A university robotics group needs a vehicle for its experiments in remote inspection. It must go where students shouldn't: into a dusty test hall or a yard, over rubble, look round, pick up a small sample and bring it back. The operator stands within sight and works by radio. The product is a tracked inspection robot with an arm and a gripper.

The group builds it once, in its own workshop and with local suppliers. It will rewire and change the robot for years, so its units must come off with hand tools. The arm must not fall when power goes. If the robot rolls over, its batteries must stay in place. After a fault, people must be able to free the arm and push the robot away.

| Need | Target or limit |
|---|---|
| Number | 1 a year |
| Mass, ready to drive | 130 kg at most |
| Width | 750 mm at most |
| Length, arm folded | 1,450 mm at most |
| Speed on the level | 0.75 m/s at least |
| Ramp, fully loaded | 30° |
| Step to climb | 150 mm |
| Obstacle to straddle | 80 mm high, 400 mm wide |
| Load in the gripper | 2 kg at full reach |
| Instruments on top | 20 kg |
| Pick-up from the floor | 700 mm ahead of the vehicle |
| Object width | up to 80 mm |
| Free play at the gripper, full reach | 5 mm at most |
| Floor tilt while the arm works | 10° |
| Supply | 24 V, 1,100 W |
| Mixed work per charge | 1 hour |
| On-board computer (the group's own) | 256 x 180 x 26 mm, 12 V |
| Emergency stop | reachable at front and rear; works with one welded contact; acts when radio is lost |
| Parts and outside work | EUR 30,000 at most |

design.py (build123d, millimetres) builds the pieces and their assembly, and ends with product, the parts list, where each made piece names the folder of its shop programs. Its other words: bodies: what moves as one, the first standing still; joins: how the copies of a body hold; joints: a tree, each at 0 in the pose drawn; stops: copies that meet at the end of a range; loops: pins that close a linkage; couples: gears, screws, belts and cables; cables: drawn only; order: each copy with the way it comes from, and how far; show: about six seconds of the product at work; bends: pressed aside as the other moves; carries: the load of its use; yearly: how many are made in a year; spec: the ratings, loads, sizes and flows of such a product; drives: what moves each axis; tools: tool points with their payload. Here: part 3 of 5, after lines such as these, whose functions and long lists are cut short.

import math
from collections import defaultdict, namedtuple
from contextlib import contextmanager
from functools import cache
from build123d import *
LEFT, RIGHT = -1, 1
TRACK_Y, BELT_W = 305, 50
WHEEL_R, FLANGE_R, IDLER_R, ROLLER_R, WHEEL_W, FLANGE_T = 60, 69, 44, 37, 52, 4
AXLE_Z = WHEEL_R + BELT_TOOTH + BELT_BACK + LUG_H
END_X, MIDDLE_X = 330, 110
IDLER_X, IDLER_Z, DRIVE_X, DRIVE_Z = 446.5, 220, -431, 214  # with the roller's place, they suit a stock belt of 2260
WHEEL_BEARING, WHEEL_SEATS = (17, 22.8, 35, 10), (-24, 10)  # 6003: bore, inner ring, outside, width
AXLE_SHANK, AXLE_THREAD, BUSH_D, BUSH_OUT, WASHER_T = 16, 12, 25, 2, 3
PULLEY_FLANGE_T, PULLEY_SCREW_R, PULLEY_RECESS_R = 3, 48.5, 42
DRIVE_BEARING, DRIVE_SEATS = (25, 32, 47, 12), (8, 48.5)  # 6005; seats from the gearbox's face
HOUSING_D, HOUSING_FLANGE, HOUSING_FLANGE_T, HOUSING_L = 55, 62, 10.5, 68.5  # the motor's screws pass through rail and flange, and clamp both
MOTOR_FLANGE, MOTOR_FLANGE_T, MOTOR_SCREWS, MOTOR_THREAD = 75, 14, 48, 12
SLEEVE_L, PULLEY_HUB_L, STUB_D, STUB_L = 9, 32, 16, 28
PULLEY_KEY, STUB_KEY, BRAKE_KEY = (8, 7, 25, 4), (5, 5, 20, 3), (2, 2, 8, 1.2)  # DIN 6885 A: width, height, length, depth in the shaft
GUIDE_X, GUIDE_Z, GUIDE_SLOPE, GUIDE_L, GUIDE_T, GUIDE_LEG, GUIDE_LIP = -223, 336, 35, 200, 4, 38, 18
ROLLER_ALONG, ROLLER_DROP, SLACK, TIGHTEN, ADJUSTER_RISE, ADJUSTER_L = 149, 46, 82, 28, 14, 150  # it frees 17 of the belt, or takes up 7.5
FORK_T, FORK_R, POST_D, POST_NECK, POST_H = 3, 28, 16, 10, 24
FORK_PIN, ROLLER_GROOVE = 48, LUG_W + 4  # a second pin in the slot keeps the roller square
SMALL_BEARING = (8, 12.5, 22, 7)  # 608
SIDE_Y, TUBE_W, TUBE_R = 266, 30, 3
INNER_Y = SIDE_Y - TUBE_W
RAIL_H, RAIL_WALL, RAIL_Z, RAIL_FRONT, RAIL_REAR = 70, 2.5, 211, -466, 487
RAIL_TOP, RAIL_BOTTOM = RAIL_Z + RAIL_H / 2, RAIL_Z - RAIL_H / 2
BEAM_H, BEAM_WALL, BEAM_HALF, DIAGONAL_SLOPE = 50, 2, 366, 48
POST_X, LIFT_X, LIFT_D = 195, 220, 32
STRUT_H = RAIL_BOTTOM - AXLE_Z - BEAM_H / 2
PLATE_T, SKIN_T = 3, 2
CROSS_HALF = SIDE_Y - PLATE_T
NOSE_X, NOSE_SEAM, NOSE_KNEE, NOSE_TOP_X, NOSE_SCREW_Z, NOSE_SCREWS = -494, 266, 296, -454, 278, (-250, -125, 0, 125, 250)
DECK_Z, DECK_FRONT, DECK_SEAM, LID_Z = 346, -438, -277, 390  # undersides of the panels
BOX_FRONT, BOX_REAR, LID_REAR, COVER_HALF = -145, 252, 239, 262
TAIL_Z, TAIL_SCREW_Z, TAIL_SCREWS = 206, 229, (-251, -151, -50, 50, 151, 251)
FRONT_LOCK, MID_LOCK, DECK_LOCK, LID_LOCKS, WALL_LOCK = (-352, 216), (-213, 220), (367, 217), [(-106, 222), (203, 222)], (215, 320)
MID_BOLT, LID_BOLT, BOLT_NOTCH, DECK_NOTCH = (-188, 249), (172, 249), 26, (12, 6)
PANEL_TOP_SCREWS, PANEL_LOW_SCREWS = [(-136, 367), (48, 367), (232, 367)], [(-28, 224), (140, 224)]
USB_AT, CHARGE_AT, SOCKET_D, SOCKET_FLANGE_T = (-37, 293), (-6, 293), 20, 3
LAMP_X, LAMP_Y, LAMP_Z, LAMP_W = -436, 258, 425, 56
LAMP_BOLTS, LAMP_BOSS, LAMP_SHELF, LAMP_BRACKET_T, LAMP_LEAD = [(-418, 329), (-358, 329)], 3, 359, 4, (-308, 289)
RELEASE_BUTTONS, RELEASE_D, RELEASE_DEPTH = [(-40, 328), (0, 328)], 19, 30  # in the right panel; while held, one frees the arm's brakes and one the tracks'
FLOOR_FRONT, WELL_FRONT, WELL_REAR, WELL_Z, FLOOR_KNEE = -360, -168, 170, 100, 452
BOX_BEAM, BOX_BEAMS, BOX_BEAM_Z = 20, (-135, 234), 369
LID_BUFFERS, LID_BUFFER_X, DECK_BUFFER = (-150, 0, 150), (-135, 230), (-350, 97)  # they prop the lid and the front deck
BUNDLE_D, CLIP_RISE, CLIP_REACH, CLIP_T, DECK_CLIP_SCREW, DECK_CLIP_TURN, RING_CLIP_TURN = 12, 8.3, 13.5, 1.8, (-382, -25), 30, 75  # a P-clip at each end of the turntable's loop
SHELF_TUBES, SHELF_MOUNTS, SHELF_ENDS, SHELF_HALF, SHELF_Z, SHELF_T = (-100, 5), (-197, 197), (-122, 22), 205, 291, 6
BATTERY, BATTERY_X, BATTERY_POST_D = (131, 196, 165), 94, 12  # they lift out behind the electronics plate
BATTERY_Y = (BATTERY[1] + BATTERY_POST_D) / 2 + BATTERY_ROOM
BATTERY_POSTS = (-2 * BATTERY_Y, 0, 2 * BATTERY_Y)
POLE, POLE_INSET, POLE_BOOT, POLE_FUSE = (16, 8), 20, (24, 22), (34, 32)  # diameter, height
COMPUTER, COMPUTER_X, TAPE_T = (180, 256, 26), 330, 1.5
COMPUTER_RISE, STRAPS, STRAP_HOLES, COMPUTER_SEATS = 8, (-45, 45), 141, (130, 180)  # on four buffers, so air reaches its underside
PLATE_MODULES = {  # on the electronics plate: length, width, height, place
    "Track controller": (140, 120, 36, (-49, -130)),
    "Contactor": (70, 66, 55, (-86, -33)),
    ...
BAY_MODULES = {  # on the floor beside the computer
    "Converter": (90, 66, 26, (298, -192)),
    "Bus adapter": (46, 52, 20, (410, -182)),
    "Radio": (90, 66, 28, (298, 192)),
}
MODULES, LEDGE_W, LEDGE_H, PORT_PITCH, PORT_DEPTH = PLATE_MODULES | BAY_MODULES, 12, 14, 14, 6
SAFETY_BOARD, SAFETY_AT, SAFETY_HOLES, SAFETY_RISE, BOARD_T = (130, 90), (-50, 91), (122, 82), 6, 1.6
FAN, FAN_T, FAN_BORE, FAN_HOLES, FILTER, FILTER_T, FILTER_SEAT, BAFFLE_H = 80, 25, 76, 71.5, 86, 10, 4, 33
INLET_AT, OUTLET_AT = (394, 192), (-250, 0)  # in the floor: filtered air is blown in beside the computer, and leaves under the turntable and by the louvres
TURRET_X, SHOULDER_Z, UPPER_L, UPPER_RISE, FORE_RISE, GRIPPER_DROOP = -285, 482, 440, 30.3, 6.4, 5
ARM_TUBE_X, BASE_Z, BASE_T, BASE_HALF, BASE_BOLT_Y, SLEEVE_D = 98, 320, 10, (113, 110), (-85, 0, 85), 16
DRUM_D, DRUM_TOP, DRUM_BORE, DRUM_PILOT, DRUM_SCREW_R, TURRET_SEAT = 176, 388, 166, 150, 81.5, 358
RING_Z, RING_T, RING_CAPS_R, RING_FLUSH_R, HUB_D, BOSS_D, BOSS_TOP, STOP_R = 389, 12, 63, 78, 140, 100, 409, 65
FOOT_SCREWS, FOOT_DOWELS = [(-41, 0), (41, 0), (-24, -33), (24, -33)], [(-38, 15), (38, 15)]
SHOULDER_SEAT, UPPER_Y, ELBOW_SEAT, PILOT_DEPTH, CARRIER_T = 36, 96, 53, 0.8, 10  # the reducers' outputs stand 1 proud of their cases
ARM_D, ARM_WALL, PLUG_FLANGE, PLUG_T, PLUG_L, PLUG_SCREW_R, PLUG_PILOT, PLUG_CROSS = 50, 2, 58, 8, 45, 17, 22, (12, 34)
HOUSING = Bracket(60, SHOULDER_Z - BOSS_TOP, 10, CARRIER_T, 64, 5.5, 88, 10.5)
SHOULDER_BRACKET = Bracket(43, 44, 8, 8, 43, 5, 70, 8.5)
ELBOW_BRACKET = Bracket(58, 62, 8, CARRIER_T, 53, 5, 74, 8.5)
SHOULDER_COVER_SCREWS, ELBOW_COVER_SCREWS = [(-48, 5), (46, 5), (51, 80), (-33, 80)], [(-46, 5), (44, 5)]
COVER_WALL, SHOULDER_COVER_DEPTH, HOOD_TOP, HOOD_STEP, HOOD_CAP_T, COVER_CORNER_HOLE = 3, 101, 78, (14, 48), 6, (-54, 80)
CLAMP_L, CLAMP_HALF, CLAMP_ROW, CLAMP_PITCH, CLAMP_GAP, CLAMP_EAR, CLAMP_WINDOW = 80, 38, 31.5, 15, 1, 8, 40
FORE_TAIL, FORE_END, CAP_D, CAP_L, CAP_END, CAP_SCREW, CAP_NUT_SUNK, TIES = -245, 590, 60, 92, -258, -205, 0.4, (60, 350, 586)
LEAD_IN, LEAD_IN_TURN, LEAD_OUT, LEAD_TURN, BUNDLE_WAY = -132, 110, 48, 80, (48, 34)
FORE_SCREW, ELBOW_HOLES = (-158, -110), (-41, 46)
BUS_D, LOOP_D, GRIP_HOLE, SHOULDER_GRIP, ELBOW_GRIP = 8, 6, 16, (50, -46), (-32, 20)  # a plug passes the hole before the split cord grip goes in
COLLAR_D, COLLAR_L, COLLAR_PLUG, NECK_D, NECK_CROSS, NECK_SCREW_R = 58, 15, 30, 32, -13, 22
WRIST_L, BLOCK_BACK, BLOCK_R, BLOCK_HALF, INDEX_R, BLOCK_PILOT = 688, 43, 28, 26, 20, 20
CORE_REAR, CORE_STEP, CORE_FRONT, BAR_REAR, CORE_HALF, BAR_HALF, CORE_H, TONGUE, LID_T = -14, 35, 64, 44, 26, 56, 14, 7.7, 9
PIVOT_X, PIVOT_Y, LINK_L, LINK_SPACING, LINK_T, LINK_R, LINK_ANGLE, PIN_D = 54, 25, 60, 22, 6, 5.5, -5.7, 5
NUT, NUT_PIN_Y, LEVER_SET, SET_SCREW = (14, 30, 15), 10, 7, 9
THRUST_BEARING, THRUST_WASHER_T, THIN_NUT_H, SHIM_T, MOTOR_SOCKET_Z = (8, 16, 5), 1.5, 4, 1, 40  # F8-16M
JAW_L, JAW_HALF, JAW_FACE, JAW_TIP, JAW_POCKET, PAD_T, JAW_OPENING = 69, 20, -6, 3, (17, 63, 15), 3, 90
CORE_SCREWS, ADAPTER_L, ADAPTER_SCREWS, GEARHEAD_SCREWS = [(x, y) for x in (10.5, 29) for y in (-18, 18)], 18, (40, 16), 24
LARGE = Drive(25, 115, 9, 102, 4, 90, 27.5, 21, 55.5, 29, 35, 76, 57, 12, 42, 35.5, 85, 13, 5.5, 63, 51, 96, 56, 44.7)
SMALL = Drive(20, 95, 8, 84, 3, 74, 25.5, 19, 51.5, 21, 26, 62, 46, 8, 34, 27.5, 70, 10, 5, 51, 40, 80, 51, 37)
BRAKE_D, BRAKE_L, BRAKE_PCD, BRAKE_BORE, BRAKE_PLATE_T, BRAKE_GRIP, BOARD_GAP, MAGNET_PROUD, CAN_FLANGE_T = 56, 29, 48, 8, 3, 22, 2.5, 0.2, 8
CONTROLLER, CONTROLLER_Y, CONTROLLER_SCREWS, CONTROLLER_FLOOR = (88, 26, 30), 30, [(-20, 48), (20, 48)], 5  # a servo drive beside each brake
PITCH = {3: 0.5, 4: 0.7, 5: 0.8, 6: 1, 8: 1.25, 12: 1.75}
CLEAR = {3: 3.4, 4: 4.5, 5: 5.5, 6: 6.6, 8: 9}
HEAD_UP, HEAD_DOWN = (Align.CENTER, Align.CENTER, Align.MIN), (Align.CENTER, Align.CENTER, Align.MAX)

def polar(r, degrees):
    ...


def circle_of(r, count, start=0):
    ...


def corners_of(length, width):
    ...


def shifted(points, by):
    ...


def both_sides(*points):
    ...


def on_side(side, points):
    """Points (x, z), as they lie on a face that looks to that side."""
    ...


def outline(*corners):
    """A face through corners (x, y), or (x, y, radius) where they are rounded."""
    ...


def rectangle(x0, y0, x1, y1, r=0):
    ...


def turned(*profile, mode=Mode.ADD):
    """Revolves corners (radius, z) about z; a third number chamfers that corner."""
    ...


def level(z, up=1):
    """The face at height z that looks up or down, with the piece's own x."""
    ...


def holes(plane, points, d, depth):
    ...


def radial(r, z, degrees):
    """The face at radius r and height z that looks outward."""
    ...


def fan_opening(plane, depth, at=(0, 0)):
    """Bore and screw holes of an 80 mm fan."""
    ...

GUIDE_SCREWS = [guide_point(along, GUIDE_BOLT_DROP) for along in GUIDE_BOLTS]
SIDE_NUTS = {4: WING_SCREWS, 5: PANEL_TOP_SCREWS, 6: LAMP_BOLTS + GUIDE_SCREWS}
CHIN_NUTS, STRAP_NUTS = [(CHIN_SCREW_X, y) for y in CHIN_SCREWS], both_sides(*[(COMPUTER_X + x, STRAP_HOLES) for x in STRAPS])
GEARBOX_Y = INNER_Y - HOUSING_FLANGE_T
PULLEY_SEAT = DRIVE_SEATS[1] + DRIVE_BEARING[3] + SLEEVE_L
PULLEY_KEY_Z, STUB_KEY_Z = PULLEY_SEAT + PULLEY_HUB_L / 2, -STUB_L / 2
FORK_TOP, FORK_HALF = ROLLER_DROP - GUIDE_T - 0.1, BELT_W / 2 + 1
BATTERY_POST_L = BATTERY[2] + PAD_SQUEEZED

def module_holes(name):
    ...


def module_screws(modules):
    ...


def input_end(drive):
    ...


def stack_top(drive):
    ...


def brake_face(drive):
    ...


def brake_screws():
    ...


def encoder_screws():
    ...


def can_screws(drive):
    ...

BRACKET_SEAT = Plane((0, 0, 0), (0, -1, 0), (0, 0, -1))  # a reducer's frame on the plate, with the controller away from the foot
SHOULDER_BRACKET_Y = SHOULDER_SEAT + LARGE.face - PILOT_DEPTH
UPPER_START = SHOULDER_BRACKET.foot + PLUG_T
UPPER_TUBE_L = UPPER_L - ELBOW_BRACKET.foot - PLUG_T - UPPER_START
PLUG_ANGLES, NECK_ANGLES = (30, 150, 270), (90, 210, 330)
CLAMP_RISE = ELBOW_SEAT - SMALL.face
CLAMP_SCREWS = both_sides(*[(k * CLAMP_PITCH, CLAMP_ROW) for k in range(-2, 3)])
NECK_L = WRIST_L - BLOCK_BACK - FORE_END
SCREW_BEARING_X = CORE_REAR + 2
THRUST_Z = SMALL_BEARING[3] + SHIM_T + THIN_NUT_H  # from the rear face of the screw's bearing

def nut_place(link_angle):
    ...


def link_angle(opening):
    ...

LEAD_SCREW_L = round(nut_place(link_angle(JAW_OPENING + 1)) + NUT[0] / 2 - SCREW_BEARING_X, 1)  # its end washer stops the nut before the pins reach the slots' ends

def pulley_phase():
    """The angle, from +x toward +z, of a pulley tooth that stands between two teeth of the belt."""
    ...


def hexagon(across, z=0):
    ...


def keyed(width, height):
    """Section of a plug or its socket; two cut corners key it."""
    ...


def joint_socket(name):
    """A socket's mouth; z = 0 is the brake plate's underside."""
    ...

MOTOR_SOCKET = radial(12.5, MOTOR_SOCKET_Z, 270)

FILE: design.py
def make_gripper_motor_shaft():
    with BuildPart() as shaft:
        turned((0, -15), (2.99, -15, 0.3), (2.99, 6), (0, 6))
        extrude(level(-3) * rectangle(-4, -4, 4, -2.5), -12, mode=Mode.SUBTRACT)  # flat for the set screw
    return shaft.part


# ---------------------------------------------------------------- bought: electrics
def lamp_shape(front, rear):
    """The lamp's outside between two stations; x = 0 and z = 0 are at the bosses on its sides."""
    half = LAMP_W / 2
    extrude(Plane.YZ.offset(front) * outline((-half, -47, 20), (half, -47, 20), (half, 48, 3), (half - 9, 57, 3), (9 - half, 57, 3), (-half, 48, 3)), rear - front)
    side = outline((-30, -34, 8), (-22, -45), (24, -47, 10), (62, -29, 8), (62, 46, 8), (22, 57, 10), (-22, 55), (-30, 46, 8))
    extrude(Plane.XZ * side, LAMP_W, both=True, mode=Mode.INTERSECT)
    extrude(outline((-31, -half - 1), (16, -half - 1), (63, 14 - half), (63, half - 14), (16, half + 1), (-31, half + 1)), 60, both=True, mode=Mode.INTERSECT)


def make_lamp_housing():
    with BuildPart() as housing:
        lamp_shape(-18, 62)
        holes(Plane.YZ.offset(62), [(0, 5)], 9, 8)  # sunk screw hole
        for side in (LEFT, RIGHT):
            face = Plane((0, side * LAMP_W / 2, 0), (1, 0, 0), (0, side, 0))
            with Locations(face):
                Cone(13, 10, LAMP_BOSS, align=HEAD_UP)
            holes(face.offset(LAMP_BOSS), [(0, 0)], 8, 15)
        with Locations(Plane((-18, 0, 0), (0, 1, 0), (1, 0, 0))), Locations((0, -19), (0, 29)):
            Cone(22, 7, 18, align=HEAD_UP, mode=Mode.SUBTRACT)  # reflectors
    return housing.part


def make_lamp_lens():
    with BuildPart() as lens:
        lamp_shape(-30, -18)
    return lens.part


POLES = both_sides((POLE_INSET - BATTERY[0] / 2, BATTERY[1] / 2 - POLE_INSET))


def make_battery():
    length, width, height = BATTERY
    with BuildPart() as battery:
        with BuildSketch():
            RectangleRounded(length, width, 6)
        extrude(amount=height)
        with Locations(level(height)), Locations(*POLES):
            Cylinder(POLE[0] / 2, POLE[1], align=HEAD_UP)
        holes(level(height + POLE[1]), POLES, 6, 10)
    return battery.part


def make_pole_boot():  # the lug and its bolt are drawn as one with the boot
    (d, height), (pole_d, pole_h) = POLE_BOOT, POLE
    with BuildPart() as boot:
        turned((0, pole_h), (pole_d / 2 - 0.3, pole_h), (pole_d / 2 - 0.3, 0, 0.6), (d / 2, 0), (d / 2, height, 6), (0, height))
    return boot.part


def make_pole_fuse():
    """Its cover skirts the pole, and its captive bolt goes into it."""
    (d, height), (pole_d, pole_h) = POLE_FUSE, POLE
    with BuildPart() as fuse:
        turned((0, 0), (3, 0, 0.7), (3, pole_h), (pole_d / 2 + 1, pole_h), (pole_d / 2 + 1, 0.5), (d / 2, 0.5), (d / 2, height, 3), (0, height))
        extrude(hexagon(5, height), -6, mode=Mode.SUBTRACT)
    return fuse.part


def make_computer():
    with BuildPart() as computer:
        with BuildSketch():
            RectangleRounded(COMPUTER[0], COMPUTER[1], 12)
        extrude(amount=COMPUTER[2])
        fillet(computer.edges().group_by(Axis.Z)[-1], 3)
    return computer.part


def module_ports(name, end):
    """The row of sockets at a unit's front (-1) or rear (1) end, from left to right."""
    length, width, _, _ = MODULES[name]
    count = (width - 24) // PORT_PITCH
    return [(end * (length - 2 - LEDGE_W) / 2, (k - (count - 1) / 2) * PORT_PITCH) for k in range(count)]


def make_module(name):
    """A cased unit on a flange; its sockets open upward in a ledge at each end."""
    length, width, height, _ = MODULES[name]
    with BuildPart() as module:
        Box(length, width, 2, align=HEAD_UP)
        Box(length - 2 - 2 * LEDGE_W, width - 4, height, align=HEAD_UP)
        Box(length - 2, width - 24, LEDGE_H, align=HEAD_UP)
        with Locations((0, 0, height)), GridLocations(9, 0, (length - 30) // 9, 1):
            Box(4, width, 6, mode=Mode.SUBTRACT)  # cooling ribs
        extrude([Pos(*p, LEDGE_H) * keyed(10, 11) for end in (-1, 1) for p in module_ports(name, end)], -PORT_DEPTH, mode=Mode.SUBTRACT)
        holes(level(2), module_holes(name), CLEAR[4], 2)
    return module.part


def make_fan():
    hub = 17
    with BuildPart() as fan:
        with BuildSketch():
            RectangleRounded(FAN, FAN, 4)
        extrude(amount=FAN_T)
        fan_opening(level(FAN_T), FAN_T)
        Cylinder(hub, FAN_T, align=HEAD_UP)
        with Locations(level(FAN_T)), PolarLocations((hub + FAN_BORE / 2) / 2, 4, 45):
            Box(FAN_BORE / 2 - hub + 2, 4, 2.5, align=HEAD_DOWN)
        with Locations((0, 0, 11)), PolarLocations(hub + 8.5, 7):
            Box(21, 17, 1, rotation=(40, 0, 0))
    return fan.part

def make_air_filter():  # frame and grille; the mat between them is not drawn
    with BuildPart() as grille:
        with BuildSketch():
            RectangleRounded(FILTER, FILTER, 5)
        extrude(amount=FILTER_T)
        fan_opening(level(FILTER_T), FILTER_T)
        holes(level(FILTER_T), corners_of(FAN_HOLES, FAN_HOLES), 8, FILTER_T - FILTER_SEAT)
        with BuildSketch(level(FILTER_T)):
            with GridLocations(0, 7, 1, 10):
                Rectangle(FAN, 1.5)
            Circle(FAN / 2 - 1, mode=Mode.INTERSECT)
        extrude(amount=-2)
    return grille.part


def make_stop_button():
    with BuildPart() as button:
        revolve(Plane.XZ * outline((0, -13), (11, -13), (11, 0), (14.75, 0), (14.75, 11, 1.2), (9, 11), (9, 20), (15, 20, 1.5), (15, 39, 9), (0, 39)), Axis.Z)
    return button.part


def make_main_switch():
    with BuildPart() as switch:
        turned((0, -13), (11, -13), (11, 0), (14.75, 0), (14.75, 9, 1), (12, 9), (12, 16), (0, 16))
        with Locations((0, 0, 16)):
            Box(20, 32, 18, align=HEAD_UP)
        chamfer(switch.edges().group_by(Axis.Z)[-1], 3)
    return switch.part


def make_contact_block():
    with BuildPart() as block:
        Box(29.5, 29.5, 6, align=HEAD_DOWN)
        Box(26, 38, 34, align=HEAD_DOWN)
        holes(level(0), [(0, 0)], 22, 12)
    return block.part


def make_release_button():
    r = RELEASE_D / 2
    with BuildPart() as button:
        turned((0, -RELEASE_DEPTH), (r - 1, -RELEASE_DEPTH), (r - 1, -16), (r, -16), (r, 0), (11, 0), (11, 2, 0.8), (7.5, 2), (7.5, 1), (7, 1), (7, 2.3, 0.3), (0, 2.3))
    return button.part


def make_socket(width, height, body_d, mouth, screws=()):
    with BuildPart() as socket:
        with BuildSketch():
            RectangleRounded(width, height, 2.5)
        extrude(amount=SOCKET_FLANGE_T)
        Cylinder(body_d / 2, 22, align=HEAD_DOWN)
        extrude(level(SOCKET_FLANGE_T) * mouth, -12, mode=Mode.SUBTRACT)
        if screws:
            holes(level(SOCKET_FLANGE_T), screws, CLEAR[3], SOCKET_FLANGE_T)
    return socket.part


def make_camera():
    with BuildPart() as camera:
        Box(22, 22, 12, align=HEAD_DOWN)
        Cylinder(4, SKIN_T, align=HEAD_UP)
        holes(level(SKIN_T), [(0, 0)], 4, 1)
    return camera.part


def make_aerial():
    with BuildPart() as aerial:
        with BuildSketch():
            RectangleRounded(68, 38, 7)
        extrude(amount=17)
        fillet(aerial.edges().group_by(Axis.Z)[-1], 4)
    return aerial.part


# ---------------------------------------------------------------- where each copy goes, in the order of assembly
PLACES, BODIES, JOINS, ORDER = defaultdict(list), defaultdict(list, chassis=[]), [], []
JOINTS, COUPLES, LOOPS, STOPS, DRIVES = [], [], [], [], []
benches = [ORDER]
HERE, FLIP = Location(), Rot(180, 0, 0)
UP, DOWN, AHEAD = (0, 0, 1), (0, 0, -1), (-1, 0, 0)
SIDES = {LEFT: "left", RIGHT: "right"}


def spot(frame, x=0, y=0, z=0):
    return [round(v, 3) for v in (frame * Pos(x, y, z)).position]


def heading(frame, way=UP):
    return [round(v, 5) for v in (frame * Pos(*way)).position - frame.position]


def place(name, at, body="chassis"):
    PLACES[name].append(at)
    BODIES[body].append(f"{name}-{len(PLACES[name])}")
    return BODIES[body][-1]


def step(copies, frame=HERE, way=UP, travel=60):
    benches[-1].append({"put": copies, "from": heading(frame, way), "travel": travel})


def thread_in(copies, *moves):
    """A way in of several moves, given from the place outward."""
    benches[-1].append({"put": copies, "path": [list(move) for move in moves]})


def join(copy, how, *others):
    JOINS.extend([copy, other, how] for other in others)
    return copy


def put(name, at, way=UP, travel=60, body="chassis", **joins):
    """One copy, which comes from a way in its own frame; weld=[copies] and the like join it."""
    copy = place(name, at, body)
    step([copy], at, way, travel)
    for how, others in joins.items():
        join(copy, how, *others)
    return copy


def put_all(name, face, points, body="chassis", travel=None, **joins):
    """Copies that stand on a face and come along its normal, such as the screws of one pattern."""
    copies = [place(name, face * Pos(*p), body) for p in points]
    step(copies, face, UP, travel or (int(name.rpartition("x")[2]) + 5 if " M" in name and "x" in name else 20))
    for copy in copies:
        for how, others in joins.items():
            join(copy, how, *others)
    return copies


def put_bearing(name, at, way, seat, outer_body, inner_body):
    outer, inner = place(f"{name} outer ring", at, outer_body), place(f"{name} inner ring", at, inner_body)
    step([outer, inner], at, way, 30)
    if seat:
        join(outer, "press", seat)
    return outer, inner


@contextmanager
def bench(name):
    """What is put inside is built aside, and goes on later as "@name"."""
    benches.append([])
    yield ["@" + name]
    ORDER.append({"group": name, "steps": benches.pop()})


def hinge(name, on, frame, way=UP, **more):
    JOINTS.append({"name": name, "type": "hinge", "on": on, "moves": name, "at": spot(frame), "axis": heading(frame, way), **more})


def beside(side, x, y, z):
    """z points outward on that side."""
    return Pos(x, side * y, z) * Rot(-90 * side, 0, 0)


CENTRE = [(0, 0)]
WHEELS = {"front wheel": ("End wheel", -END_X, AXLE_Z), "second wheel": ("Middle wheel", -MIDDLE_X, AXLE_Z), "third wheel": ("Middle wheel", MIDDLE_X, AXLE_Z),
          "rear wheel": ("End wheel", END_X, AXLE_Z), "idler": ("Idler", IDLER_X, IDLER_Z)}


def weld_side_frame(side):
    y, slope = SIDE_Y - TUBE_W / 2, math.radians(DIAGONAL_SLOPE)
    lean = BEAM_HALF - BEAM_H / 2 / math.sin(slope) + (STRUT_H + BEAM_H) / 2 / math.tan(slope)
    beam, struts = put("Beam", Pos(0, side * y, AXLE_Z)), []
    for end in (Pos(0, side * y, 0), Pos(0, side * y, 0) * Rot(0, 0, 180)):
        put("Beam cap", end * Pos(-BEAM_HALF, 0, AXLE_Z) * Rot(0, DIAGONAL_SLOPE - 180, 0), weld=[beam])
        struts.append(put("Post", end * Pos(POST_X, 0, AXLE_Z + BEAM_H / 2), weld=[beam]))
        struts.append(put("Diagonal", end * Pos(-lean, 0, RAIL_BOTTOM - STRUT_H / 2) * Rot(0, DIAGONAL_SLOPE - 180, 0), (1, 0, 0), weld=[beam]))
    rail = put("Rail", Pos(0, side * y, RAIL_Z), weld=struts)
    for _, x, z in WHEELS.values():
        put("Axle bush", beside(side, x, y, z), weld=[beam if z == AXLE_Z else rail])
    for x in (-LIFT_X, LIFT_X):
        put("Lifting sleeve", beside(side, x, y, AXLE_Z), weld=[beam])
    put("Rail block", Pos(DRIVE_X, side * y, RAIL_Z) * Rot(90, 0, 0), AHEAD, 75, weld=[rail])
    mitre = math.degrees(math.atan2(TAIL_Z - RAIL_BOTTOM, RAIL_REAR - FLOOR_KNEE))
    put("Rail cap", Pos((FLOOR_KNEE + RAIL_REAR) / 2, side * y, (RAIL_BOTTOM + TAIL_Z) / 2) * Rot(0, 180 - mitre, 0), UP, 20, weld=[rail])
    put("Lock tab", Pos(DECK_LOCK[0], side * DECK_LOCK[1], RAIL_TOP) * Rot(0, 0, 90 - 90 * side), weld=[rail])
    return rail, beam


def weld_side_plate(side):
    with bench(f"{SIDES[side]} side plate") as with_nuts:
        plate = put(f"{SIDES[side].title()} side plate", Pos(0, side * SIDE_Y, 0))
        for m, points in SIDE_NUTS.items():
            put_all(f"Weld nut M{m}", beside(-side, 0, -CROSS_HALF, 0), on_side(-side, points), weld=[plate])
        for top, points in ((DECK_Z, [FRONT_LOCK, MID_LOCK, MID_BOLT]), (LID_Z, [*LID_LOCKS, LID_BOLT])):
            put_all("Weld nut M6", Pos(0, 0, top - PLATE_T) * FLIP, on_side(side, points), weld=[plate])
        put("Weld nut M6", Pos(BOX_REAR - PLATE_T, side * WALL_LOCK[0], WALL_LOCK[1]) * Rot(0, -90, 0), UP, 20, weld=[plate])
    step(with_nuts, HERE, (0, side, 0), 80)
    return plate


def weld_frame():
    floor, rails, tail = put("Floor", HERE), [], Plane.YZ.offset(RAIL_REAR).location
    put_all("Weld nut M4", Pos(0, 0, RAIL_BOTTOM + SKIN_T), CHIN_NUTS, weld=[floor])
    put_all("Weld nut M4", Pos(0, 0, RAIL_BOTTOM) * FLIP, on_side(RIGHT, STRAP_NUTS + module_screws(BAY_MODULES)), weld=[floor])
    for side, word in SIDES.items():
        well = put("Well side", Pos((WELL_FRONT + WELL_REAR) / 2, side * (INNER_Y - SKIN_T / 2), WELL_Z + SKIN_T) * Rot(90, 0, 0), (0, 1, 0), 100, weld=[floor])
        with bench(f"{word} side frame") as side_frame:
            rail, beam = weld_side_frame(side)
        step(side_frame, HERE, (0, side, 0))
        join(rail, "weld", floor, well)
        join(beam, "weld", well)
        rails.append(rail)
    with bench("tail plate") as with_nuts:
        put_all("Weld nut M5", tail * FLIP, [(y, -TAIL_SCREW_Z) for y in TAIL_SCREWS], weld=[put("Tail plate", tail, weld=[*rails, floor])])
    step(with_nuts, tail)
    beams = [put("Shelf beam", Pos(x, 0, RAIL_TOP + TUBE_W / 2), weld=rails) for x in SHELF_TUBES]
    plate = join(weld_side_plate(LEFT), "weld", rails[0], *beams)
    crossing = [("Nose beam", Pos(NOSE_X + 2 * SKIN_T + TUBE_W / 2, 0, NOSE_SCREW_Z) * Rot(0, -90, 0)), *[("Box beam", Pos(x, 0, BOX_BEAM_Z)) for x in BOX_BEAMS],
                *[("Arm beam", Pos(TURRET_X + x, 0, BASE_Z - TUBE_W / 2)) for x in (-ARM_TUBE_X, ARM_TUBE_X)]]
    beams += [put(name, at, (0, RIGHT, 0), 80, weld=[plate]) for name, at in crossing]
    join(weld_side_plate(RIGHT), "weld", rails[1], *beams)
    for beam, x in zip(beams[-2:], (-ARM_TUBE_X, ARM_TUBE_X)):
        put_all("Bolt sleeve", Pos(TURRET_X + x, 0, BASE_Z - TUBE_W / 2), [(0, y) for y in BASE_BOLT_Y], travel=35, weld=[beam])
    put_all("Rivet nut M5", crossing[0][1] * Pos(0, 0, TUBE_W / 2), [(0, y) for y in NOSE_SCREWS], crimp=["Nose beam-1"])
    for side, rail in zip(SIDES, rails):
        put_all("Rivet nut M5", beside(side, 0, SIDE_Y, 0), on_side(side, PANEL_LOW_SCREWS), crimp=[rail])
    for beam, x in zip(beams, SHELF_TUBES):
        put_all("Rivet nut M4", Pos(x, 0, RAIL_TOP + TUBE_W), [(0, y) for y in SHELF_MOUNTS], crimp=[beam])


def fit_track_drive(side):
    track = f"{SIDES[side]} track"
    fixed = beside(side, DRIVE_X, GEARBOX_Y, DRIVE_Z)
    turning = fixed * Rot(0, 0, -side * pulley_phase())
    middle, rims = turning * Pos(0, 0, TRACK_Y - GEARBOX_Y), (HERE, FLIP)
    with bench(f"{track} cartridge") as cartridge:
        housing = put("Drive housing", fixed)
        put_bearing("Drive bearing", fixed * Pos(0, 0, DRIVE_SEATS[0]), DOWN, housing, "chassis", track)
        shaft = put("Drive shaft", turning, DOWN, 110, track)
        put("Drive spacer", fixed * Pos(0, 0, DRIVE_SEATS[0] + DRIVE_BEARING[3]), UP, 90, track)
        put_bearing("Drive bearing", fixed * Pos(0, 0, DRIVE_SEATS[1]), UP, housing, "chassis", track)
        put("Shaft seal", fixed * Pos(0, 0, HOUSING_L - 7), press=[housing])
        put("Seal sleeve", fixed * Pos(0, 0, PULLEY_SEAT - SLEEVE_L), body=track)
        put("Gearbox key", turning * radial(STUB_D / 2 - STUB_KEY[3], STUB_KEY_Z, 0).location, UP, 10, track, press=[shaft])
    step(cartridge, fixed, DOWN, 110)
    motor, output = place("Track motor", fixed), place("Track motor output", turning, track)
    thread_in([motor, output], (0, -side * 34, 0), (0, 0, -100))
    put_all("Cap screw M6x50", beside(side, DRIVE_X, SIDE_Y, DRIVE_Z), corners_of(MOTOR_SCREWS, MOTOR_SCREWS))
    put("Pulley key", turning * radial(DRIVE_BEARING[0] / 2 - PULLEY_KEY[3], PULLEY_KEY_Z, 0).location, UP, 12, track, press=[shaft])
    with bench(f"{track} pulley") as flanged:
        pulley = put("Drive pulley", middle, body=track)
        for rim in rims:
            put("Pulley flange", middle * rim * Pos(0, 0, WHEEL_W / 2), body=track)
            put_all("Flush screw M3x10", middle * rim * Pos(0, 0, WHEEL_W / 2 + PULLEY_FLANGE_T), circle_of(PULLEY_SCREW_R, 6), track)
    step(flanged, fixed, UP, 70)
    put("Drive washer", fixed * Pos(0, 0, PULLEY_SEAT + PULLEY_HUB_L), body=track)
    put_all("Hex bolt M8x16", fixed * Pos(0, 0, PULLEY_SEAT + PULLEY_HUB_L + WASHER_T), CENTRE, track)
    hinge(track, "chassis", Pos(middle.position), (0, -1, 0))
    DRIVES.append({"joint": track, "by": [motor, output], "rated": 25, "peak": 50, "speed": 800, "brake": True})
    return pulley


def fit_axles(side):
    axles, inside = on_side(side, [(x, z) for _, x, z in WHEELS.values()]), on_side(-side, [(x, z) for _, x, z in WHEELS.values()])
    put_all("Stub axle", beside(side, 0, TRACK_Y, 0), axles, travel=70)
    for name, y in (("Washer M12", INNER_Y - BUSH_OUT), ("Lock nut M12", INNER_Y - BUSH_OUT - 2.5)):
        for p in inside:
            put(name, beside(side, 0, y, 0) * FLIP * Pos(*p), UP, 25)


def fit_wheel(body, name, at):
    with bench(body) as hub:
        wheel = put(name, at, body=body)
        put_bearing("Wheel bearing", at * Pos(0, 0, WHEEL_SEATS[0]), DOWN, wheel, body, "chassis")
        put("Wheel spacer", at * Pos(0, 0, WHEEL_SEATS[0] + WHEEL_BEARING[3]))
        put_bearing("Wheel bearing", at * Pos(0, 0, WHEEL_SEATS[1]), UP, wheel, body, "chassis")
    step(hub, at, UP, 60)
    put("Axle washer", at * Pos(0, 0, WHEEL_SEATS[1] + WHEEL_BEARING[3]), UP, 20)
    put_all("Hex bolt M8x16", at * Pos(0, 0, WHEEL_SEATS[1] + WHEEL_BEARING[3] + WASHER_T), CENTRE)
    hinge(body, "chassis", Pos(at.position), (0, -1, 0))
    return wheel


def fit_tensioner(side):
    slider, spool, adjuster = (f"{SIDES[side]} {word}" for word in ("tensioner", "roller", "adjuster"))
    top = Pos(GUIDE_X, side * TRACK_Y, GUIDE_Z) * Rot(0, GUIDE_SLOPE, 0)
    centre = top * Pos(ROLLER_ALONG, 0, -ROLLER_DROP)
    head, ends = top * Pos(GUIDE_L, 0, ADJUSTER_RISE) * Rot(0, 90, 0), (centre * Rot(90, 0, 0), centre * Rot(-90, 0, 0))
    with bench(spool) as spindle:
        put("Roller axle", ends[0], body=slider)
        roller = put("Tension roller", ends[0], body=spool)
        for end in ends:
            put_bearing("Small bearing", end * Pos(0, 0, BELT_W / 2 - SMALL_BEARING[3]), UP, roller, spool, slider)
            put("Shim", end * Pos(0, 0, BELT_W / 2), UP, 10, slider)
    with bench(f"{SIDES[side]} fork") as fork:
        bridge = put("Fork bridge", centre * Pos(0, 0, FORK_TOP - FORK_T), body=slider)
        pin = put("Fork pin", centre * Pos(-FORK_PIN, 0, FORK_TOP - FORK_T), UP, 15, slider, weld=[bridge])
        for turn in (0, 180):
            put("Fork cheek", centre * Rot(0, 0, turn) * Rot(90, 0, 0) * Pos(0, 0, FORK_HALF), body=slider, weld=[bridge])
    with bench(slider) as tensioner:
        guide, post = put(f"{SIDES[side].title()} guide", top), put("Adjuster post", top * Pos(ROLLER_ALONG, 0, 0), body=slider)
        step(fork, top, DOWN)
        put_all("Button screw M6x10", centre * Pos(0, 0, FORK_TOP - FORK_T) * FLIP, CENTRE, slider)
        step(spindle, top, DOWN, 80)
        for end in ends:
            put_all("Button screw M5x12", end * Pos(0, 0, FORK_HALF + FORK_T), CENTRE, slider)
        put("Lock nut M8", head * Pos(0, 0, -GUIDE_T - 0.2) * FLIP, (-1, 0, 0), 30, adjuster)
        screw, = put_all(f"Hex bolt M8x{ADJUSTER_L}", head, CENTRE, adjuster)
        lock = put("Locking screw", top * Pos(ROLLER_ALONG, 0, ADJUSTER_RISE + 4), UP, 12, slider)
    step(tensioner, HERE, (0, side, 0))
    put_all("Button screw M6x12", beside(side, 0, SIDE_Y + GUIDE_T, 0), on_side(side, GUIDE_SCREWS))
    JOINTS.append({"name": slider, "type": "slide", "on": "chassis", "moves": slider, "at": spot(centre), "axis": heading(top, (1, 0, 0)), "range": [-SLACK, TIGHTEN]})
    STOPS.extend({"joint": slider, "at": end, "between": [piece, guide]} for end, piece in ((-SLACK, pin), (TIGHTEN, post)))
    hinge(spool, slider, Pos(centre.position), (0, -1, 0))
    hinge(adjuster, "chassis", head, range=[-TIGHTEN * 360 / PITCH[8], SLACK * 360 / PITCH[8]], holds_by=[lock, screw])
    COUPLES.append({"follows": slider, "drive": adjuster, "ratio": -PITCH[8] / 360, "between": [post, screw]})
    return roller


def fit_running_gear(side, pulley):
    """Without the idler the belt has 88 mm to spare, and passes the flanges; the plain idler then slides in while the tensioner is slack."""
    word = SIDES[side]
    *road_wheels, idler = [(f"{word} {role}", name, beside(side, x, TRACK_Y, z)) for role, (name, x, z) in WHEELS.items()]
    riders = {wheel[0]: fit_wheel(*wheel) for wheel in road_wheels}
    roller = fit_tensioner(side)
    belt = place("Track", Pos(0, side * TRACK_Y, 0) * Rot(90, 0, 0))
    benches[-1].append({"put": [belt], "in_place": "wound"})
    riders[idler[0]] = fit_wheel(*idler)
    COUPLES.extend({"follows": body, "drive": f"{word} track", "between": [wheel, pulley], "belt": belt} for body, wheel in riders.items())
    COUPLES.append({"follows": f"{word} roller", "drive": f"{word} track", "between": [roller, pulley], "belt": belt, "crossed": True})


BATTERY_Z, PLATE_Z = WELL_Z + 2 * SKIN_T, SHELF_Z + SHELF_T
POLE_Z, BAY_Z = BATTERY_Z + BATTERY[2], RAIL_BOTTOM + SKIN_T
PLUS_POLE, *LINK_POLES, MINUS_POLE = [p for at in both_sides((BATTERY_X, BATTERY_Y)) for p in shifted(POLES, at)]


def fit_modules(modules, z):
    for name, (*_, at) in modules.items():
        put(name, Pos(*at, z), UP, 25)
    put_all("Cap screw M4x8", Pos(0, 0, z + 2), module_screws(modules))


def fit_cooling():
    screws, fan = corners_of(FAN_HOLES, FAN_HOLES), Pos(*INLET_AT, BAY_Z)
    for name, z in (("Fan", 0), ("Fan baffle", FAN_T)):
        thread_in([place(name, fan * Pos(0, 0, z))], (0, -60, 0), (0, 0, 80))
    for at, screw in ((INLET_AT, "Cap screw M4x40"), (OUTLET_AT, "Cap screw M4x16")):
        below = Pos(*at, RAIL_BOTTOM) * FLIP
        put("Air filter", below, UP, 20)
        put_all(screw, below * Pos(0, 0, FILTER_SEAT), screws)
    for at in shifted(screws, INLET_AT):
        thread_in([place("Lock nut M4", Pos(*at, BAY_Z + FAN_T + SKIN_T))], (0, 0, 10), (INLET_AT[0] - at[0], INLET_AT[1] - FAN - at[1], 0), (0, 0, 80))
    put_all("Lock nut M4", Pos(*OUTLET_AT, BAY_Z), screws)


def fit_supply():
    posts, floor = [(BATTERY_X, y) for y in BATTERY_POSTS], BAY_Z
    put("Battery tray", Pos(BATTERY_X, 0, WELL_Z + SKIN_T), UP, 120)
    put_all("Battery post", Pos(0, 0, BATTERY_Z), posts, travel=60)
    put_all("Button screw M6x16", Pos(0, 0, WELL_Z) * FLIP, posts)
    put_all("Post sleeve", Pos(0, 0, BATTERY_Z), posts, travel=180)
    left, right = put_all("Battery", Pos(BATTERY_X, 0, BATTERY_Z), both_sides((0, BATTERY_Y)), travel=300)
    with bench("battery bar") as padded:
        bar = Pos(BATTERY_X, 0, BATTERY_Z + BATTERY_POST_L)
        put_all("Battery pad", bar * FLIP, both_sides((0, BATTERY_Y)), glue=[put("Battery bar", bar)])
    step(padded)
    put_all("Button screw M6x16", Pos(0, 0, BATTERY_Z + BATTERY_POST_L + 5), posts)
    put("Pole fuse", Pos(*PLUS_POLE, POLE_Z), UP, 20)
    for pole, battery in zip([*LINK_POLES, MINUS_POLE], (left, right, right)):
        put("Pole boot", Pos(*pole, POLE_Z), UP, 20, press=[battery])
    seat = Pos(COMPUTER_X, 0, floor)
    for at in corners_of(*COMPUTER_SEATS):
        put("Computer buffer", seat * Pos(*at) * FLIP, DOWN, 20, glue=["Floor-1"])
    computer = put("Computer", seat * Pos(0, 0, COMPUTER_RISE), UP, 100)
    for x in STRAPS:
        across = seat * Pos(x, 0, 0) * Rot(0, 0, 90)
        put("Computer strap", across, UP, 100, glue=[put("Long tape", across * Pos(0, 0, COMPUTER_RISE + COMPUTER[2]), UP, 20, glue=[computer])])
    put_all("Cap screw M4x8", Pos(0, 0, floor + SKIN_T), STRAP_NUTS)
    fit_modules(BAY_MODULES, floor)


def fit_electronics():
    mounts, top, board = [(x, y) for x in SHELF_TUBES for y in SHELF_MOUNTS], Pos(0, 0, PLATE_Z), Pos(*SAFETY_AT, PLATE_Z)
    put_all("Rubber mount", Pos(0, 0, RAIL_TOP + TUBE_W), mounts)
    with bench("electronics") as electronics:
        put("Electronics plate", Pos(0, 0, SHELF_Z))
        fit_modules(PLATE_MODULES, PLATE_Z)
        put_all("Board spacer", board, corners_of(*SAFETY_HOLES))
        put("Safety board", board * Pos(0, 0, SAFETY_RISE))
        put_all("Cap screw M3x16", board * Pos(0, 0, SAFETY_RISE + BOARD_T), corners_of(*SAFETY_HOLES))
    step(electronics, travel=120)
    put_all("Cap screw M4x12", top, mounts)
    for k, x in enumerate(LID_BUFFER_X):
        for y in LID_BUFFERS:
            put("Lid buffer", Pos(x, y, BOX_BEAM_Z + BOX_BEAM / 2) * FLIP, DOWN, 20, glue=[f"Box beam-{k + 1}"])
    put("Lid seal", Pos(LID_REAR + 0.5, 0, BOX_BEAM_Z + BOX_BEAM / 2), UP, 20, glue=["Box beam-2"])
    for side in SIDES:
        wall = beside(side, LAMP_LEAD[0], SIDE_Y, LAMP_LEAD[1])
        thread_in([place("Cable gland", wall * Pos(0, 0, -PLATE_T) * FLIP)], (0, -side * 50, 0), (0, 0, 130))
        put("Gland nut", wall, UP, 15)


def fit_joint_drive(joint, fixed, drive, seat, link, ratio, **rating):
    """Reducer, motor, brake, multi-turn absolute encoder and controller on a carrier. seat: the reducer's frame; link: that of its output."""
    size, rotor, under = "Large" if drive is LARGE else "Small", f"{joint} rotor", seat * Pos(0, 0, brake_face(drive))
    kind = f"{joint.title()} reducer"
    case, output, wave = place(kind, seat, fixed), place(f"{kind} output", link, joint), place(f"{kind} input", seat, rotor)
    step([case, output, wave], seat, UP, 50)
    with bench(rotor) as spindle:
        shaft = put(f"{size} rotor shaft", seat, body=rotor)
        magnets = put(f"{size} rotor", seat * Pos(0, 0, stack_top(drive)), DOWN, body=rotor, glue=[shaft])
        put("Encoder magnet", under * Pos(0, 0, -BRAKE_L - MAGNET_PROUD), DOWN, 10, rotor, glue=[shaft])
        put("Brake key", under * radial(BRAKE_BORE / 2 - BRAKE_KEY[3], -6, 0).location, UP, 6, rotor, press=[shaft])
    step(spindle, seat, DOWN, 30)
    put_all("Cap screw M3x8", seat * Pos(0, 0, input_end(drive) - 4) * FLIP, circle_of(drive.in_pcd / 2, 6), rotor, 25)
    with bench(f"{joint} stator") as housed:
        can = put(f"{size} motor can", seat, body=fixed)
        stator = [place(f"{size} {part}", seat * Pos(0, 0, stack_top(drive)), fixed) for part in ("stator", "windings")]
        step(stator, seat, UP, 50)
        join(stator[0], "glue", can)
    step(housed, seat, DOWN, 90)
    put_all(f"Cap screw M{drive.screw}x25", seat * Pos(0, 0, drive.flange_t), circle_of(drive.pcd / 2, 12), fixed)
    put(f"{size} brake plate", under, DOWN, 40, fixed)
    put_all("Cap screw M3x8", under * FLIP, can_screws(drive), fixed)
    step([place("Brake", under, fixed), place("Brake disc", under, rotor)], seat, DOWN, 45)
    put_all("Cap screw M3x25", under * Pos(0, 0, -BRAKE_GRIP) * FLIP, on_side(RIGHT, brake_screws()), fixed, 40)
    board = under * Pos(0, 0, -BRAKE_L - BOARD_GAP - BOARD_T)
    put_all("Encoder spacer", under * Pos(0, 0, -BRAKE_L) * FLIP, on_side(RIGHT, encoder_screws()), fixed)
    put("Encoder board", board, DOWN, 20, fixed)
    put_all("Button screw M3x8", board * FLIP, on_side(RIGHT, encoder_screws()), fixed)
    controller = put("Joint controller", under, DOWN, 45, fixed)
    put_all("Cap screw M3x8", under * Pos(0, 0, -CONTROLLER_FLOOR) * FLIP, on_side(RIGHT, CONTROLLER_SCREWS), fixed, 40)
    for name in ("bus in", "bus out"):
        put("Bus plug", under * joint_socket(name).location, UP, 12, fixed, press=[controller])
    hinge(rotor, fixed, seat, rating.pop("axis"))
    COUPLES.append({"follows": rotor, "drive": joint, "ratio": -ratio, "between": [wave, output], "unit": True})
    DRIVES.append({"joint": joint, "by": [stator[0], magnets], "brake": True, **rating})


TURRET = Pos(TURRET_X, 0, 0)
TURNTABLE_SEAT = TURRET * Pos(0, 0, TURRET_SEAT)
SHOULDER = TURRET * Pos(0, 0, SHOULDER_Z)
SHOULDER_DRIVE = SHOULDER * Pos(0, SHOULDER_SEAT, 0) * Rot(-90, 0, 0)
HOUSED = SHOULDER * Pos(0, SHOULDER_SEAT, 0) * Rot(90, 0, 0) * Rot(0, 0, -90)
UPPER_ARM = SHOULDER * Rot(0, -UPPER_RISE, 0)
ELBOW_DRIVE = UPPER_ARM * Pos(UPPER_L, ELBOW_SEAT, 0) * Rot(90, 0, 0)
ELBOW = ELBOW_DRIVE * Rot(0, 180, 0)
FOREARM = Pos((UPPER_ARM * Pos(UPPER_L, 0, 0)).position) * Rot(0, 0, 180) * Rot(0, -FORE_RISE, 0)
FORE_TUBE = FOREARM * Plane((0, 0, 0), (0, 0, 1), (1, 0, 0)).location
GRIPPER = FOREARM * Pos(WRIST_L, -BLOCK_HALF - CORE_HALF, 0) * Rot(0, GRIPPER_DROOP, 0)
GRIPPER_REAR = GRIPPER * Plane((CORE_REAR, 0, 0), (0, 1, 0), (-1, 0, 0)).location
GRIPPER_SOCKET = GRIPPER_REAR * Pos(0, 0, ADAPTER_L) * MOTOR_SOCKET.location
RING_SCREWS = circle_of(RING_CAPS_R, 12, RING_CLIP_TURN)
DECK_CLIP = Pos(*DECK_CLIP_SCREW, DECK_Z + SKIN_T) * Rot(0, 0, DECK_CLIP_TURN) * Pos(-CLIP_REACH, 0, 0)
RING_CLIP = TURRET * Pos(*RING_SCREWS[0], RING_Z + RING_T) * Rot(0, 0, -90) * Pos(-CLIP_REACH, 0, 0)


def fit_turntable():
    face, ring, base = TURNTABLE_SEAT * Pos(0, 0, LARGE.face), TURRET * Pos(0, 0, RING_Z), TURRET * Pos(0, 0, BASE_Z)
    bolts = [(x, y) for x in (-ARM_TUBE_X, ARM_TUBE_X) for y in BASE_BOLT_Y]
    with bench("turntable hub") as centre:
        hub = put("Turntable hub", face, body="turntable")
        put("Stop pin", ring * Pos(STOP_R, 0, 0) * FLIP, UP, 30, "turntable", press=[hub])  # meets the drum's pin past the end of the range
        put_all("Dowel 5x16", TURRET * Pos(0, 0, BOSS_TOP - 10), FOOT_DOWELS, "turntable", press=[hub])
    with bench("turntable ring") as rings:
        put("Labyrinth ring", ring, body="turntable")
        put("Turntable ring", ring, body="turntable")
        put_all("Flush screw M4x20", ring * Pos(0, 0, RING_T), circle_of(RING_FLUSH_R, 12), "turntable")
    with bench("turntable") as turntable:
        drum = put("Drum", TURNTABLE_SEAT)
        put("Dowel 10x28", TURNTABLE_SEAT * Pos(-STOP_R, 0, -CARRIER_T), press=[drum])
        fit_joint_drive("turntable", "chassis", LARGE, TURNTABLE_SEAT, TURNTABLE_SEAT, 100, axis=UP, rated=40, peak=80, speed=30)
        put("Base plate", base, DOWN, 80)
        put_all("Cap screw M6x20", base * FLIP, circle_of(DRUM_SCREW_R, 8, 22.5))
        step(centre)
        put_all("Cap screw M4x20", face * Pos(0, 0, 15), circle_of(LARGE.out_pcd / 2, LARGE.out_n), "turntable", 40)
        step(rings)
        put_all("Cap screw M5x20", ring * Pos(0, 0, RING_T), RING_SCREWS[1:], "turntable")
        put("P-clip", RING_CLIP, UP, 30, "turntable")
        put_all("Cap screw M5x25", ring * Pos(0, 0, RING_T + CLIP_T), RING_SCREWS[:1], "turntable")
    step(turntable, travel=120)
    put_all("Cap screw M8x30", base * Pos(0, 0, BASE_T), bolts)
    for at in both_sides(DECK_BUFFER):
        put("Deck buffer", Pos(*at, BASE_Z + BASE_T) * FLIP, DOWN, 25, glue=["Base plate-1"])
    hinge("turntable", "chassis", TURNTABLE_SEAT, range=[-170, 170])


def fit_shoulder():
    b, bracket = SHOULDER_BRACKET, UPPER_ARM * Pos(0, SHOULDER_BRACKET_Y, 0) * Rot(-90, 0, 0)
    housing = put("Shoulder housing", HOUSED, (-1, 0, 0), body="turntable")
    put("Bundle bush", HOUSED * beside(RIGHT, BUNDLE_WAY[0], HOUSING.half, BUNDLE_WAY[1]), UP, 10, "turntable", glue=[housing])
    put("Large cord grip", HOUSED * Pos(*SHOULDER_GRIP) * FLIP, UP, 10, "turntable", glue=[housing])
    put_all("Cap screw M6x20", TURRET * Pos(0, 0, BOSS_TOP + HOUSING.foot_t), FOOT_SCREWS, "turntable")
    fit_joint_drive("shoulder", "turntable", LARGE, HOUSED * BRACKET_SEAT.location, bracket * Pos(0, 0, PILOT_DEPTH - LARGE.face), 160, axis=DOWN, rated=87, peak=120, speed=20)
    put("Shoulder bracket", bracket, body="shoulder")
    put_all("Cap screw M4x12", bracket * Pos(0, 0, b.plate_t), circle_of(LARGE.out_pcd / 2, LARGE.out_n), "shoulder")
    hinge("shoulder", "turntable", SHOULDER_DRIVE, DOWN, range=[round(10 - UPPER_RISE), round(170 - UPPER_RISE)])

def fit_upper_arm():
    tube = UPPER_ARM * Pos(UPPER_START, UPPER_Y, 0) * Rot(0, 90, 0)
    ends = (tube, tube * Pos(0, 0, UPPER_TUBE_L) * Rot(0, 180, 0))
    with bench("upper arm") as upper_arm:
        put("Upper arm tube", tube, body="shoulder")
        for end in ends:
            put("Tube plug", end, DOWN, body="shoulder")
            for a in PLUG_ANGLES:
                put_all("Button screw M5x12", end * radial(ARM_D / 2, 0, a).location, [(z, 0) for z in PLUG_CROSS], "shoulder")
        put("Large cord grip", tube * Pos(0, 0, -PLUG_T - 4) * FLIP, UP, 10, "shoulder", glue=["Tube plug-1"])
        bracket = put("Elbow bracket", ELBOW, (-1, 0, 0), body="shoulder")
        put("Small cord grip", ELBOW * Pos(ELBOW_BRACKET.foot, *ELBOW_GRIP) * Rot(0, 90, 0), UP, 10, "shoulder", glue=[bracket])
        put_all("Cap screw M5x20", ends[1] * Pos(0, 0, -PLUG_T - ELBOW_BRACKET.foot_t) * FLIP, circle_of(PLUG_SCREW_R, 6), "shoulder")
        clamp = FOREARM * Pos(0, -ELBOW_SEAT, 0) * Rot(-90, 0, 0)
        fit_joint_drive("elbow", "shoulder", SMALL, ELBOW * BRACKET_SEAT.location, clamp * Rot(0, 0, 22.5), 100, axis=DOWN, rated=40, peak=60, speed=30)
    step(upper_arm, tube)
    put_all("Cap screw M5x20", tube * Pos(0, 0, -PLUG_T - SHOULDER_BRACKET.foot_t) * FLIP, circle_of(PLUG_SCREW_R, 6), "shoulder")
    included = UPPER_RISE + FORE_RISE
    hinge("elbow", "shoulder", ELBOW_DRIVE, DOWN, range=[round(20 - included), round(340 - included)])


def fit_links(word, half):
    """half: the gripper's frame with +y toward this finger."""
    pairs = {}
    for kind, y in (("drive", PIVOT_Y), ("idle", PIVOT_Y + LINK_SPACING)):
        body, pivot = f"{word} {kind} link", half * Pos(PIVOT_X, y, 0) * Rot(0, 0, LINK_ANGLE)
        pairs[body] = pivot, [put(f"{kind.title()} link", pivot * Pos(0, 0, up * (TONGUE + CORE_H) / 2), (0, 0, up), 20, body) for up in (1, -1)]
        hinge(body, "elbow", pivot)
    return pairs


def fit_finger(word, half, pairs):
    """Plates and jaw guide the dowels and back the links while the dowels are pressed flush."""
    jaw_body, jaw = f"{word} jaw", half * Pos(PIVOT_X, PIVOT_Y, 0) * Pos(*polar(LINK_L, LINK_ANGLE))
    for body, (pivot, links) in pairs.items():
        put("Dowel 5x45", pivot * Pos(0, 0, -22.5), UP, 50, body, press=links)
    with bench(jaw_body) as finger:
        cheek = put("Jaw", jaw, body=jaw_body)
        put("Jaw insert", jaw, (0, 1, 0), 40, jaw_body, glue=[cheek])
        put("Jaw pad", jaw * Pos(JAW_L / 2 + 5.5, JAW_FACE, 0) * Rot(90, 0, 0), UP, 10, jaw_body, glue=[cheek])
    step(finger, half, (1, 0, 0), 40)
    for body, (pivot, links) in pairs.items():
        put("Dowel 5x40", pivot * Pos(LINK_L, 0, -JAW_HALF), UP, 50, body, press=links)
    hinge(jaw_body, f"{word} drive link", jaw)
    LOOPS.append({"between": [f"{word} idle link", jaw_body], "at": spot(jaw, 0, LINK_SPACING), "axis": heading(half)})
    LOOPS.append({"between": [f"{word} drive link", "gripper nut"], "type": "slot", "at": spot(half, nut_place(LINK_ANGLE), NUT_PIN_Y), "axis": heading(half),
                  "along": heading(half, (*polar(1, LINK_ANGLE - 90 - LEVER_SET), 0))})


def build_gripper():
    spindle, rear = GRIPPER * Plane((SCREW_BEARING_X, 0, 0), (0, 0, 1), (1, 0, 0)).location, GRIPPER_REAR
    flange, carrier = rear * Pos(0, 0, ADAPTER_L), GRIPPER * Pos(nut_place(LINK_ANGLE), 0, 0)
    core = put("Gripper core", GRIPPER, body="elbow")
    with bench("gripper nut") as pinned:
        nut = put("Lead nut", carrier, body="gripper nut")
        put_all("Nut pin", carrier * Pos(0, 0, -13), both_sides((0, NUT_PIN_Y)), "gripper nut", 30, press=[nut])
    with bench("gripper screw") as screwed:
        screw = put("Lead screw", spindle, body="gripper")
        outer, _ = put_bearing("Small bearing", spindle, UP, None, "elbow", "gripper")
        put("Shim", spindle * Pos(0, 0, SMALL_BEARING[3]), UP, 80, "gripper")
        put("Thin nut M8", spindle * Pos(0, 0, THRUST_Z - THIN_NUT_H), UP, 80, "gripper")
        thrust = spindle * Pos(0, 0, THRUST_Z)
        step([place("Thrust bearing", thrust, "gripper"), place("Thrust bearing washer", thrust * Pos(0, 0, THRUST_BEARING[2] - THRUST_WASHER_T), "elbow")], spindle, UP, 80)
    step(pinned, GRIPPER, (1, 0, 0), 30)
    step(screwed, spindle, DOWN, 90)
    join(outer, "press", core)
    put("Stop washer", spindle * Pos(0, 0, LEAD_SCREW_L), UP, 20, "gripper")
    put_all("Button screw M4x10", spindle * Pos(0, 0, LEAD_SCREW_L + 1), CENTRE, "gripper")  # turned clockwise with a 2.5 key, it opens the jaws without current
    put("Motor adapter", rear, UP, 30, "elbow")
    put_all("Cap screw M4x25", flange, corners_of(*ADAPTER_SCREWS), "elbow")
    motor = [place("Gripper motor", flange, "elbow"), place("Gripper motor shaft", flange, "gripper")]
    step(motor, flange, UP, 30)
    put_all("Cap screw M3x8", flange * Pos(0, 0, 3), corners_of(GEARHEAD_SCREWS, GEARHEAD_SCREWS), "elbow")
    put_all("Set screw M3x4", spindle * radial(6.5, -2 - SET_SCREW, 0).location, CENTRE, "gripper", 20)
    halves = {"left": GRIPPER, "right": GRIPPER * FLIP}
    links = {word: fit_links(word, half) for word, half in halves.items()}
    for half in halves.values():
        put("Gripper plate", half * Pos(0, 0, CORE_H), UP, 20, "elbow")
        put_all("Flush screw M4x16", half * Pos(0, 0, CORE_H + LID_T), CORE_SCREWS, "elbow")
    for word, half in halves.items():
        fit_finger(word, half, links[word])
    travel = [round(nut_place(link_angle(opening)) - nut_place(LINK_ANGLE), 2) for opening in (0.1, JAW_OPENING)]
    JOINTS.append({"name": "gripper nut", "type": "slide", "on": "elbow", "moves": "gripper nut", "at": spot(carrier), "axis": heading(spindle), "range": travel})
    hinge("gripper", "elbow", spindle, range=[round(-end * 360 / PITCH[8]) for end in travel[::-1]])
    COUPLES.append({"follows": "gripper nut", "drive": "gripper", "ratio": -PITCH[8] / 360, "between": [nut, screw]})
    DRIVES.append({"joint": "gripper", "by": motor, "rated": 0.5, "peak": 1.2, "speed": 900})


def fit_forearm():
    axis, end, block = FOREARM * Rot(-90, 0, 0), FORE_TUBE * Pos(0, 0, FORE_END), FOREARM * Pos(WRIST_L, 0, 0) * Rot(90, 0, 0)
    face = axis * Pos(0, 0, -CLAMP_RISE)
    base = put("Clamp base", face, body="elbow")
    put_all("Cap screw M4x10", face * Pos(0, 0, 5), circle_of(SMALL.out_pcd / 2, SMALL.out_n, 22.5), "elbow", 40)
    with bench("wrist") as wrist:
        put("Wrist block", block, body="elbow")
        put("Wrist neck", end, DOWN, 20, "elbow")
        put_all("Cap screw M4x16", end * Pos(0, 0, NECK_L - 6) * FLIP, circle_of(NECK_SCREW_R, 6), "elbow")
    with bench("forearm") as forearm:
        tube = put("Forearm tube", FORE_TUBE, body="elbow")
        put("Small cord grip", FORE_TUBE * radial(ARM_D / 2, LEAD_IN, LEAD_IN_TURN).location, UP, 10, "elbow", glue=[tube])
        put_all("Button screw M3x8", FORE_TUBE * radial(ARM_D / 2, *FORE_SCREW).location, CENTRE, "elbow")  # bonds the lead's screen to the tube
        put("Rivet nut M4", FORE_TUBE * radial(ARM_D / 2 - CAP_NUT_SUNK, CAP_SCREW, 180).location, UP, 15, "elbow", crimp=[tube])
        put("Wrist collar", end, body="elbow")
        step(wrist, end)
        for a in NECK_ANGLES:
            put_all("Button screw M5x16", end * radial(ARM_D / 2, NECK_CROSS, a + 180).location, CENTRE, "elbow")
        put("Tail cap", FORE_TUBE * Pos(0, 0, CAP_END), DOWN, 100, "elbow")
        put_all("Button screw M4x16", FORE_TUBE * radial(CAP_D / 2, CAP_SCREW, 180).location, CENTRE, "elbow")
    step(forearm, axis)
    join(tube, "clamp", base, put("Clamp cap", axis, body="elbow"))
    put_all("Cap screw M4x20", axis * Pos(0, 0, CLAMP_GAP / 2 + CLAMP_EAR), CLAMP_SCREWS, "elbow")
    with bench("gripper") as gripper:
        build_gripper()
    step(gripper, block, UP, 30)
    put_all("Cap screw M6x50", block * Pos(0, 0, 12 - BLOCK_HALF) * FLIP, CENTRE, "elbow")
    put_all("Cap screw M4x40", block * Pos(0, 0, 22 - BLOCK_HALF) * FLIP, [polar(INDEX_R, GRIPPER_DROOP)], "elbow", 65)
    put("Gripper plug", GRIPPER_SOCKET, UP, 10, "elbow", press=["Gripper motor-1"])
    for z in TIES:
        benches[-1].append({"put": [join(place("Cable tie", FORE_TUBE * Pos(0, 0, z) * Rot(0, 0, LEAD_TURN), "elbow"), "tie", tube)], "in_place": "tied"})


def fit_arm_covers():
    with bench("shoulder cover") as hooded:
        put("Shoulder cap", HOUSED, (-1, 0, 0), body="turntable", glue=[put("Shoulder cover", HOUSED, body="turntable")])
    step(hooded, HOUSED, (-1, 0, 0), 135)
    put("Elbow cover", ELBOW, UP, 110, "shoulder")
    for frame, b, points, body in ((HOUSED, HOUSING, SHOULDER_COVER_SCREWS, "turntable"), (ELBOW, ELBOW_BRACKET, ELBOW_COVER_SCREWS, "shoulder")):
        for side in SIDES:
            put_all("Button screw M3x8", frame * beside(side, 0, b.half + 0.1 + COVER_WALL, 0), on_side(side, points), body)


def fasten_panel(face, locks, bolts=()):
    put_all("Panel rosette", face, locks)
    put_all("Button screw M6x12", face * Pos(0, 0, 2), locks)
    if bolts:
        put_all("Axle washer", face * Pos(0, 0, -SKIN_T), bolts)
        put_all("Hex bolt M6x12", face * Pos(0, 0, WASHER_T - SKIN_T), bolts)


def fit_switch(name, underside):
    put(name, underside * Pos(0, 0, SKIN_T), UP, 20)
    put(f"{name} contacts", underside, DOWN, 20)
